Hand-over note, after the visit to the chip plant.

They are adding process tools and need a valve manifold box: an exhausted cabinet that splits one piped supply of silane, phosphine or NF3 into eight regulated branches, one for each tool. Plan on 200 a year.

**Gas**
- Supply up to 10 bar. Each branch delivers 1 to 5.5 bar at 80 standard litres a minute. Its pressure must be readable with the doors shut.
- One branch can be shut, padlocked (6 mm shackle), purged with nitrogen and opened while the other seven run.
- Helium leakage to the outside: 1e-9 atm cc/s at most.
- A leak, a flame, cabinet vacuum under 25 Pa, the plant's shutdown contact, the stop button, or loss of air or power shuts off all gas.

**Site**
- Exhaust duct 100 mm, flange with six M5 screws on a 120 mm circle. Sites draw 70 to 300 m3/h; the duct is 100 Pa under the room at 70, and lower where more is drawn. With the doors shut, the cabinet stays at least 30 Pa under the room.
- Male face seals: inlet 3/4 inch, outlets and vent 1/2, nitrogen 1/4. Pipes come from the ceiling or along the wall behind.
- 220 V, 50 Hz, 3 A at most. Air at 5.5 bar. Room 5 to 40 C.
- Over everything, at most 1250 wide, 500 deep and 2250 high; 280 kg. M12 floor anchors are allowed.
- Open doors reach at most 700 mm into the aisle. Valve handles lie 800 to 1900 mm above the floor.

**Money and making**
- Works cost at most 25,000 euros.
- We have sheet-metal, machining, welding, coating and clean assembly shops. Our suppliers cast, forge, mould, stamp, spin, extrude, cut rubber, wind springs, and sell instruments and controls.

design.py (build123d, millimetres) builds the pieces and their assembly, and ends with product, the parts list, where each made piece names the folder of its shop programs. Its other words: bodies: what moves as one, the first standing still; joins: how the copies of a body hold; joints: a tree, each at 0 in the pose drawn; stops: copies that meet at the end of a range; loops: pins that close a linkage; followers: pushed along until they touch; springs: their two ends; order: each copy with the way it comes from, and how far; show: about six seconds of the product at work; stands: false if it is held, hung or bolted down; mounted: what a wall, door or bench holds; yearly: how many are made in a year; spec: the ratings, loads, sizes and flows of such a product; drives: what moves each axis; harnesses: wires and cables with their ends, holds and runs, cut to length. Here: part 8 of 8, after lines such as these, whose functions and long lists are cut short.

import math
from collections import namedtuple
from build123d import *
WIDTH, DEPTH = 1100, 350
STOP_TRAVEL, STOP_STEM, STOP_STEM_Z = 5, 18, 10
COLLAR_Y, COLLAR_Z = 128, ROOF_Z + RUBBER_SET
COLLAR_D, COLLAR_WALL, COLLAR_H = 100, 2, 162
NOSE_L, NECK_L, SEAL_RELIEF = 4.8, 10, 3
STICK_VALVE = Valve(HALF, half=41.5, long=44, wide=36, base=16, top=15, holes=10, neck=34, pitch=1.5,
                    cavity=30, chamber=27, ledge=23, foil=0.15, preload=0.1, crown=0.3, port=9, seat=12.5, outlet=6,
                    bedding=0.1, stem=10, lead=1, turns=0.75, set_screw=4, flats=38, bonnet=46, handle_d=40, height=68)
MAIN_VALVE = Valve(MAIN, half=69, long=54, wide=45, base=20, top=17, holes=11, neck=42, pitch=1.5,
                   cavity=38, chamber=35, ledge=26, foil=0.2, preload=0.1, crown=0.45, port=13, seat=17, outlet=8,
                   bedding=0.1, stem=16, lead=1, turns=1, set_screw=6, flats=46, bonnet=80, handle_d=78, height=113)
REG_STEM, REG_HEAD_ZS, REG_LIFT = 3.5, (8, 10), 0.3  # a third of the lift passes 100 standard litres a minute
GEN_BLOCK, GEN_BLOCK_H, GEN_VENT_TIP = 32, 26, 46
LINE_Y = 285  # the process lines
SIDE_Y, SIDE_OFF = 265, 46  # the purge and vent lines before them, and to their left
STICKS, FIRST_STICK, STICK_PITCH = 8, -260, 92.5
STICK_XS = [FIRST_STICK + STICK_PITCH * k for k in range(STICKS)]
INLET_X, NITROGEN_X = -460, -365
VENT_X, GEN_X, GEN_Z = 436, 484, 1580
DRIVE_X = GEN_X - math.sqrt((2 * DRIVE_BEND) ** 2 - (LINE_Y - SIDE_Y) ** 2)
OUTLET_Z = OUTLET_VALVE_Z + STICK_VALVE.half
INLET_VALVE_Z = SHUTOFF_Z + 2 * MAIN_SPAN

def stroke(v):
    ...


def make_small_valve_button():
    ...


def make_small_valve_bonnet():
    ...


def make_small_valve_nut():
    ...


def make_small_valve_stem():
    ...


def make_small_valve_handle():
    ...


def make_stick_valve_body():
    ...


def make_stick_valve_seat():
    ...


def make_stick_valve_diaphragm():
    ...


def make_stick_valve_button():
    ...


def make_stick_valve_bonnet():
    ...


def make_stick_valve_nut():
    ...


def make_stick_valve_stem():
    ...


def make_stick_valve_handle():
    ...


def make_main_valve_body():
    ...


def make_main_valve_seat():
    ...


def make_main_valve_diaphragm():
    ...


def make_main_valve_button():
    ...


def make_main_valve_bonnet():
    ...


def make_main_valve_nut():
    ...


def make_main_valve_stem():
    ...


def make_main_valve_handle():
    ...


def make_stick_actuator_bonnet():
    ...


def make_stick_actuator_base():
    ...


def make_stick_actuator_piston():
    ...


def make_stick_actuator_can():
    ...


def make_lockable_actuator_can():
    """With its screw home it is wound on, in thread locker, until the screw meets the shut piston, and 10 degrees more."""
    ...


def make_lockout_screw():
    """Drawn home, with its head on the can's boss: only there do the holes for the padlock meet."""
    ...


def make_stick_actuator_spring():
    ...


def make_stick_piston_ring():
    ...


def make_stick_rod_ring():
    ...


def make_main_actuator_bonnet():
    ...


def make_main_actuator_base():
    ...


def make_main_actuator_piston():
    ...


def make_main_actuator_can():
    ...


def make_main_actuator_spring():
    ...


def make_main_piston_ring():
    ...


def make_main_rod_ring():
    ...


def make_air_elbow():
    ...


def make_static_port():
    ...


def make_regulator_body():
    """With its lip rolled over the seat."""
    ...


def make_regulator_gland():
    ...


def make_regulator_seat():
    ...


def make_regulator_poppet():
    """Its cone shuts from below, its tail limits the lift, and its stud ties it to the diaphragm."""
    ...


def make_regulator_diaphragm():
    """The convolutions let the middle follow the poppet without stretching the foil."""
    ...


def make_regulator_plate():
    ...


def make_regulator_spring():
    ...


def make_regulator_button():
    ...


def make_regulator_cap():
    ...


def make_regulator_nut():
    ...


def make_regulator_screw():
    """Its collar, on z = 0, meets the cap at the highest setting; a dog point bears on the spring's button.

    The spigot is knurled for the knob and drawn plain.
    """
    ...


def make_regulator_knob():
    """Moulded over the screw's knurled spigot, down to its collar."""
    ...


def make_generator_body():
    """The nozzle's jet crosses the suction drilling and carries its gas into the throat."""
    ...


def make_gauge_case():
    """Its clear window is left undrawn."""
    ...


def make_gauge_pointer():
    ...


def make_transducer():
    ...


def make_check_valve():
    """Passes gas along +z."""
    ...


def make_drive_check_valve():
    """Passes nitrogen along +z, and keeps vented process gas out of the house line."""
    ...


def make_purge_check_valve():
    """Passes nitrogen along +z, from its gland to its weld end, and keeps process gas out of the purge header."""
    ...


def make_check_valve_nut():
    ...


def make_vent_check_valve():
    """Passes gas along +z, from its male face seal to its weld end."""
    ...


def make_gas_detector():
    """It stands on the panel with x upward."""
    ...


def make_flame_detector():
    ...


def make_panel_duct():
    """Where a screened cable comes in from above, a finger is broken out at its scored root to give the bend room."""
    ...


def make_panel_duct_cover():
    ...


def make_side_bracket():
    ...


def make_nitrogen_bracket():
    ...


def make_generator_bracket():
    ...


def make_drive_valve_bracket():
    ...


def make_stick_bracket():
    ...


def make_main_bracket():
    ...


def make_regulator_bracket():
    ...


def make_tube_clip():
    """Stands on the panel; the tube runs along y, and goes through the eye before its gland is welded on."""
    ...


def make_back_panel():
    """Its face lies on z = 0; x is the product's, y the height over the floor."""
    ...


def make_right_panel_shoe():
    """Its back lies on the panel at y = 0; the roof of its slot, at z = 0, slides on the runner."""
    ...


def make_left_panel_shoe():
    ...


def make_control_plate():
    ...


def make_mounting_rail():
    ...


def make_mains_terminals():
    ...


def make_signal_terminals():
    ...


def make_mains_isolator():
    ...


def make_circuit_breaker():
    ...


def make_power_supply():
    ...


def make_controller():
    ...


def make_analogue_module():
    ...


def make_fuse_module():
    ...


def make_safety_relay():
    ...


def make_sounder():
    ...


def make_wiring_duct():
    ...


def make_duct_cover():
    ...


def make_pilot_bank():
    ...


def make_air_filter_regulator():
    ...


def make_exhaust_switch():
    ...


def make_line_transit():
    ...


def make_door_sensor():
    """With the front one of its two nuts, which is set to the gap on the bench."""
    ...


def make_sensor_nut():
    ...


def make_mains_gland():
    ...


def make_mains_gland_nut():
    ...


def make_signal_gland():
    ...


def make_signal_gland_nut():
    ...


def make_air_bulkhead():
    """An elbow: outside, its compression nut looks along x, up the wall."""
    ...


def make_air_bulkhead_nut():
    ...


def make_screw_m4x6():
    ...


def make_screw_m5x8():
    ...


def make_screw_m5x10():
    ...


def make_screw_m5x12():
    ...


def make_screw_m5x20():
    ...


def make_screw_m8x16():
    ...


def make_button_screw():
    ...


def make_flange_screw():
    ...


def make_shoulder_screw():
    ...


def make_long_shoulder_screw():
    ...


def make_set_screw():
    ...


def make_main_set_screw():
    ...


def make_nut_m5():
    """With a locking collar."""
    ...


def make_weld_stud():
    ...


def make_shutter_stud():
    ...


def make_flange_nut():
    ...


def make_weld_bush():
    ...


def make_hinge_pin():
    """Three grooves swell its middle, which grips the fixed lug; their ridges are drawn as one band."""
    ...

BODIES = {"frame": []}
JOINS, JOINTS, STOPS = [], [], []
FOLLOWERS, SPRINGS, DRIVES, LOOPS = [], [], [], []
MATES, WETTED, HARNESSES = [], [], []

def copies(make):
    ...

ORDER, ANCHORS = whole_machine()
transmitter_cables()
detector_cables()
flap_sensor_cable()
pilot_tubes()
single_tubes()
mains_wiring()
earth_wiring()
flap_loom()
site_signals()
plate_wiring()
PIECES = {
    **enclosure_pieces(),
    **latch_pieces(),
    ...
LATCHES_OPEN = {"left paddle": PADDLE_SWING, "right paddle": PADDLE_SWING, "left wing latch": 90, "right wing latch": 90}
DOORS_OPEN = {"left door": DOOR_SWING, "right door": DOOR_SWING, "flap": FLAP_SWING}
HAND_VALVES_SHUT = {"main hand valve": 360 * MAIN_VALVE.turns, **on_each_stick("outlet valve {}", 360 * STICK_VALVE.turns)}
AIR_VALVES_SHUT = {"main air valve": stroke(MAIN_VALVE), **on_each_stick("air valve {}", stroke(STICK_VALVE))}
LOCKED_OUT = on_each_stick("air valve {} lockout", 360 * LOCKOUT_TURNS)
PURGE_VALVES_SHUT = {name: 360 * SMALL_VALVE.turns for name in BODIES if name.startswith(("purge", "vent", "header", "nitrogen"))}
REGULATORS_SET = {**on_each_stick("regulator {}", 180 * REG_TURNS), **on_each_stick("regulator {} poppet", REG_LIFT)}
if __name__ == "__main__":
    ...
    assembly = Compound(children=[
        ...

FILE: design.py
        *copies(make_small_valve_button),  # Small valve button
        *copies(make_small_valve_bonnet),  # Small valve bonnet
        *copies(make_small_valve_nut),  # Small valve nut
        *copies(make_small_valve_stem),  # Small valve stem
        *copies(make_small_valve_handle),  # Small valve handle
        *copies(make_stick_valve_body),  # Stick valve body
        *copies(make_stick_valve_seat),  # Stick valve seat
        *copies(make_stick_valve_diaphragm),  # Stick valve diaphragm
        *copies(make_stick_valve_button),  # Stick valve button
        *copies(make_stick_valve_bonnet),  # Stick valve bonnet
        *copies(make_stick_valve_nut),  # Stick valve nut
        *copies(make_stick_valve_stem),  # Stick valve stem
        *copies(make_stick_valve_handle),  # Stick valve handle
        *copies(make_main_valve_body),  # Main valve body
        *copies(make_main_valve_seat),  # Main valve seat
        *copies(make_main_valve_diaphragm),  # Main valve diaphragm
        *copies(make_main_valve_button),  # Main valve button
        *copies(make_main_valve_bonnet),  # Main valve bonnet
        *copies(make_main_valve_nut),  # Main valve nut
        *copies(make_main_valve_stem),  # Main valve stem
        *copies(make_main_valve_handle),  # Main valve handle
        *copies(make_stick_actuator_bonnet),  # Stick actuator bonnet
        *copies(make_stick_actuator_base),  # Stick actuator base
        *copies(make_stick_actuator_piston),  # Stick actuator piston
        *copies(make_stick_actuator_can),  # Stick actuator can
        *copies(make_lockable_actuator_can),  # Lockable actuator can
        *copies(make_lockout_screw),  # Lockout screw
        *copies(make_stick_actuator_spring),  # Stick actuator spring
        *copies(make_stick_piston_ring),  # Stick piston ring
        *copies(make_stick_rod_ring),  # Stick rod ring
        *copies(make_main_actuator_bonnet),  # Main actuator bonnet
        *copies(make_main_actuator_base),  # Main actuator base
        *copies(make_main_actuator_piston),  # Main actuator piston
        *copies(make_main_actuator_can),  # Main actuator can
        *copies(make_main_actuator_spring),  # Main actuator spring
        *copies(make_main_piston_ring),  # Main piston ring
        *copies(make_main_rod_ring),  # Main rod ring
        *copies(make_air_elbow),  # Air elbow
        *copies(make_static_port),  # Static port
        *copies(make_regulator_body),  # Regulator body

        *copies(make_regulator_gland),  # Regulator gland
        *copies(make_regulator_seat),  # Regulator seat
        *copies(make_regulator_poppet),  # Regulator poppet
        *copies(make_regulator_diaphragm),  # Regulator diaphragm
        *copies(make_regulator_plate),  # Regulator plate
        *copies(make_regulator_spring),  # Regulator spring
        *copies(make_regulator_button),  # Regulator button
        *copies(make_regulator_cap),  # Regulator cap
        *copies(make_regulator_nut),  # Regulator nut
        *copies(make_regulator_screw),  # Regulator screw
        *copies(make_regulator_knob),  # Regulator knob
        *copies(make_gauge_case),  # Gauge case
        *copies(make_gauge_pointer),  # Gauge pointer
        *copies(make_transducer),  # Transducer
        *copies(make_check_valve),  # Check valve
        *copies(make_purge_check_valve),  # Purge check valve
        *copies(make_check_valve_nut),  # Check valve nut
        *copies(make_vent_check_valve),  # Vent check valve
        *copies(make_drive_check_valve),  # Drive check valve
        *copies(make_generator_body),  # Generator body
        *copies(make_gas_detector),  # Gas detector
        *copies(make_flame_detector),  # Flame detector
        *copies(make_panel_duct),  # Panel duct
        *copies(make_panel_duct_cover),  # Panel duct cover
        *copies(make_side_bracket),  # Side bracket
        *copies(make_nitrogen_bracket),  # Nitrogen bracket
        *copies(make_generator_bracket),  # Generator bracket
        *copies(make_drive_valve_bracket),  # Drive valve bracket
        *copies(make_stick_bracket),  # Stick bracket
        *copies(make_main_bracket),  # Main bracket
        *copies(make_regulator_bracket),  # Regulator bracket
        *copies(make_tube_clip),  # Tube clip
        *copies(make_back_panel),  # Back panel
        *copies(make_right_panel_shoe),  # Right panel shoe
        *copies(make_left_panel_shoe),  # Left panel shoe
        *copies(make_control_plate),  # Control plate
        *copies(make_mounting_rail),  # Mounting rail
        *copies(make_mains_terminals),  # Mains terminals
        *copies(make_mains_isolator),  # Mains isolator
        *copies(make_circuit_breaker),  # Circuit breaker
        *copies(make_power_supply),  # Power supply
        *copies(make_fuse_module),  # Fuse module
        *copies(make_controller),  # Controller
        *copies(make_analogue_module),  # Analogue module
        *copies(make_safety_relay),  # Safety relay
        *copies(make_sounder),  # Sounder
        *copies(make_signal_terminals),  # Signal terminals
        *copies(make_wiring_duct),  # Wiring duct
        *copies(make_duct_cover),  # Duct cover
        *copies(make_pilot_bank),  # Pilot bank
        *copies(make_air_filter_regulator),  # Air filter regulator
        *copies(make_exhaust_switch),  # Exhaust switch
        *copies(make_line_transit),  # Line transit
        *copies(make_door_sensor),  # Door sensor
        *copies(make_sensor_nut),  # Sensor nut
        *copies(make_mains_gland),  # Mains gland
        *copies(make_mains_gland_nut),  # Mains gland nut
        *copies(make_signal_gland),  # Signal gland
        *copies(make_signal_gland_nut),  # Signal gland nut
        *copies(make_air_bulkhead),  # Air bulkhead
        *copies(make_air_bulkhead_nut),  # Air bulkhead nut
        *copies(make_screw_m4x6),  # Screw m4x6
        *copies(make_screw_m5x8),  # Screw m5x8
        *copies(make_screw_m5x10),  # Screw m5x10
        *copies(make_screw_m5x12),  # Screw m5x12
        *copies(make_screw_m5x20),  # Screw m5x20
        *copies(make_screw_m8x16),  # Screw m8x16
        *copies(make_button_screw),  # Button screw
        *copies(make_flange_screw),  # Flange screw
        *copies(make_shoulder_screw),  # Shoulder screw
        *copies(make_long_shoulder_screw),  # Long shoulder screw
        *copies(make_set_screw),  # Set screw
        *copies(make_main_set_screw),  # Main set screw
        *copies(make_nut_m5),  # Nut m5
        *copies(make_weld_stud),  # Weld stud
        *copies(make_shutter_stud),  # Shutter stud
        *copies(make_flange_nut),  # Flange nut
        *copies(make_weld_bush),  # Weld bush
        *copies(make_hinge_pin),  # Hinge pin
    ])

product = {
    "name": "Valve manifold box, eight sticks",
    "yearly": 200,
    "pieces": PIECES,
    "bodies": BODIES,
    "joins": JOINS,
    "joints": JOINTS,  # all valves stand open at 0; in service the purge and vent valves are shut
    "stops": STOPS,
    "loops": LOOPS,
    "followers": FOLLOWERS,
    "springs": SPRINGS,
    "drives": DRIVES,
    # Mains 220 V 50 Hz, 2.3 A at most: rear gland, mains terminals, padlockable isolator, two-pole breaker C4, 24 V 5 A supply.
    # Earth goes from the mains terminals to the supply, the bay's stud and the PE blocks among the signal terminals, from these
    # to the studs of cabinet and flap, and from the cabinet's walls to both doors. 0 V is earthed at one place.
    # 24 V goes through four electronic fuses to the signal terminals: 24V1, 2 A, for controller (12 W), analogue module (2 W),
    # sounder and screen (9 W); 1 A each for safety relay and pilots (24V2, 5 W), for gas (5 W) and flame detector (3 W, 24V3),
    # and for transmitters, door sensors and the tools' contacts (24V4).
    # The safety relay's inputs 1 and 2 are the stop button's two contacts, 3 the exhaust switch, 4 the contacts of gas detector,
    # flame detector and fab in a row. Its outputs feed the pilots, release the gas source and report to the controller; a trip
    # stays latched until it is reset at the screen.
    # An open door takes the cabinet's vacuum away, and so trips it too. For work on the hand valves a password at the screen and
    # controller output 12 start the relay's muting: it bridges the exhaust switch alone, for 15 minutes and with the sounder on.
    # Both detectors stay armed, and so do the fab's contact and, in series with it, the duct switch on the collar's upper tap.
    # Controller outputs 1 to 10 switch the pilots, 11 the sounder, 13 the relay's reset, 14 and 15 warning and alarm to the fab;
    # these two, the source's release and the shutdown inputs from fab and tools go from the terminals through the signal gland.
    # Pilot 1 works the main air valve, 2 to 9 the sticks' air valves and 10 the vacuum generator's, by 4 mm tube at 5.5 bar
    # from the rear bulkhead and the filter regulator. Without current or air, their springs shut them all.
    # Analogue input 1 is the purge header, 2 the process header, 3 to 10 the delivery pressures and 11 the gas detector; a high
    # delivery pressure shuts its stick. Digital inputs 1 to 3 are the sensors of doors and flap, 4 the safety relay, 5 the fuses
    # and 9 to 16 the tools' shutdown contacts.
    # All tubes and cables of the cabinet gather in the panel's duct and enter the bay by the sealed transit under it.
    "harnesses": HARNESSES,
    "order": ORDER,
    "stands": False,  # it is too narrow to stand free: four M12 anchors hold it
    "mounted": ANCHORS,
    "show": [
        {"move": {**LATCHES_OPEN, "damper lock": 180}, "seconds": 0.4},
        {"move": {**DOORS_OPEN, "damper": 90}, "seconds": 1.3},
        {"move": {**HAND_VALVES_SHUT, **AIR_VALVES_SHUT, "damper lock": 0}, "seconds": 0.8},
        {"move": LOCKED_OUT, "seconds": 0.4},
        {"move": {**PURGE_VALVES_SHUT, "generator": stroke(STICK_VALVE), **dict.fromkeys(LOCKED_OUT, 0)}, "seconds": 0.7},
        {"move": {**dict.fromkeys([*HAND_VALVES_SHUT, *AIR_VALVES_SHUT], 0), **REGULATORS_SET}, "seconds": 1.3},
        {"move": dict.fromkeys(DOORS_OPEN, 0), "seconds": 1.1},
        {"move": dict.fromkeys(LATCHES_OPEN, 0), "seconds": 0.3},
        {"move": {"stop button": STOP_TRAVEL, **AIR_VALVES_SHUT}, "seconds": 0.5},
    ],
    "spec": {
        "size": [WIDTH, None, round(COLLAR_Z + COLLAR_H)],
        "grams": 215000,
        "volts": 220, "watts": 500, "bar": 10, "range_c": [5, 40],
        "meets": ["SiH4", "PH3", "NF3", "N2"],
        "flows": [
            {"of": "silane", "bar": 10,
             "in": [INLET_X, LINE_Y, INLET_VALVE_Z + MAIN_VALVE.half - NOSE_L],
             "out": [STICK_XS[-1], LINE_Y, OUTLET_Z - NOSE_L],
             "open": {**PURGE_VALVES_SHUT, f"regulator {STICKS} poppet": REG_LIFT},
             "shut": {**PURGE_VALVES_SHUT, "main air valve": stroke(MAIN_VALVE), f"regulator {STICKS} poppet": 0}},
            {"of": "nitrogen", "bar": 6,
             "in": [DRIVE_X, LINE_Y, OUTLET_Z - NOSE_L],
             "out": [GEN_X, SIDE_Y, GEN_Z + GEN_VENT_TIP - NOSE_L],
             "open": {"generator": 0},
             "shut": {"generator": stroke(STICK_VALVE)}},
        ],
        "wetted": WETTED,
        "mates": MATES,
    },
}
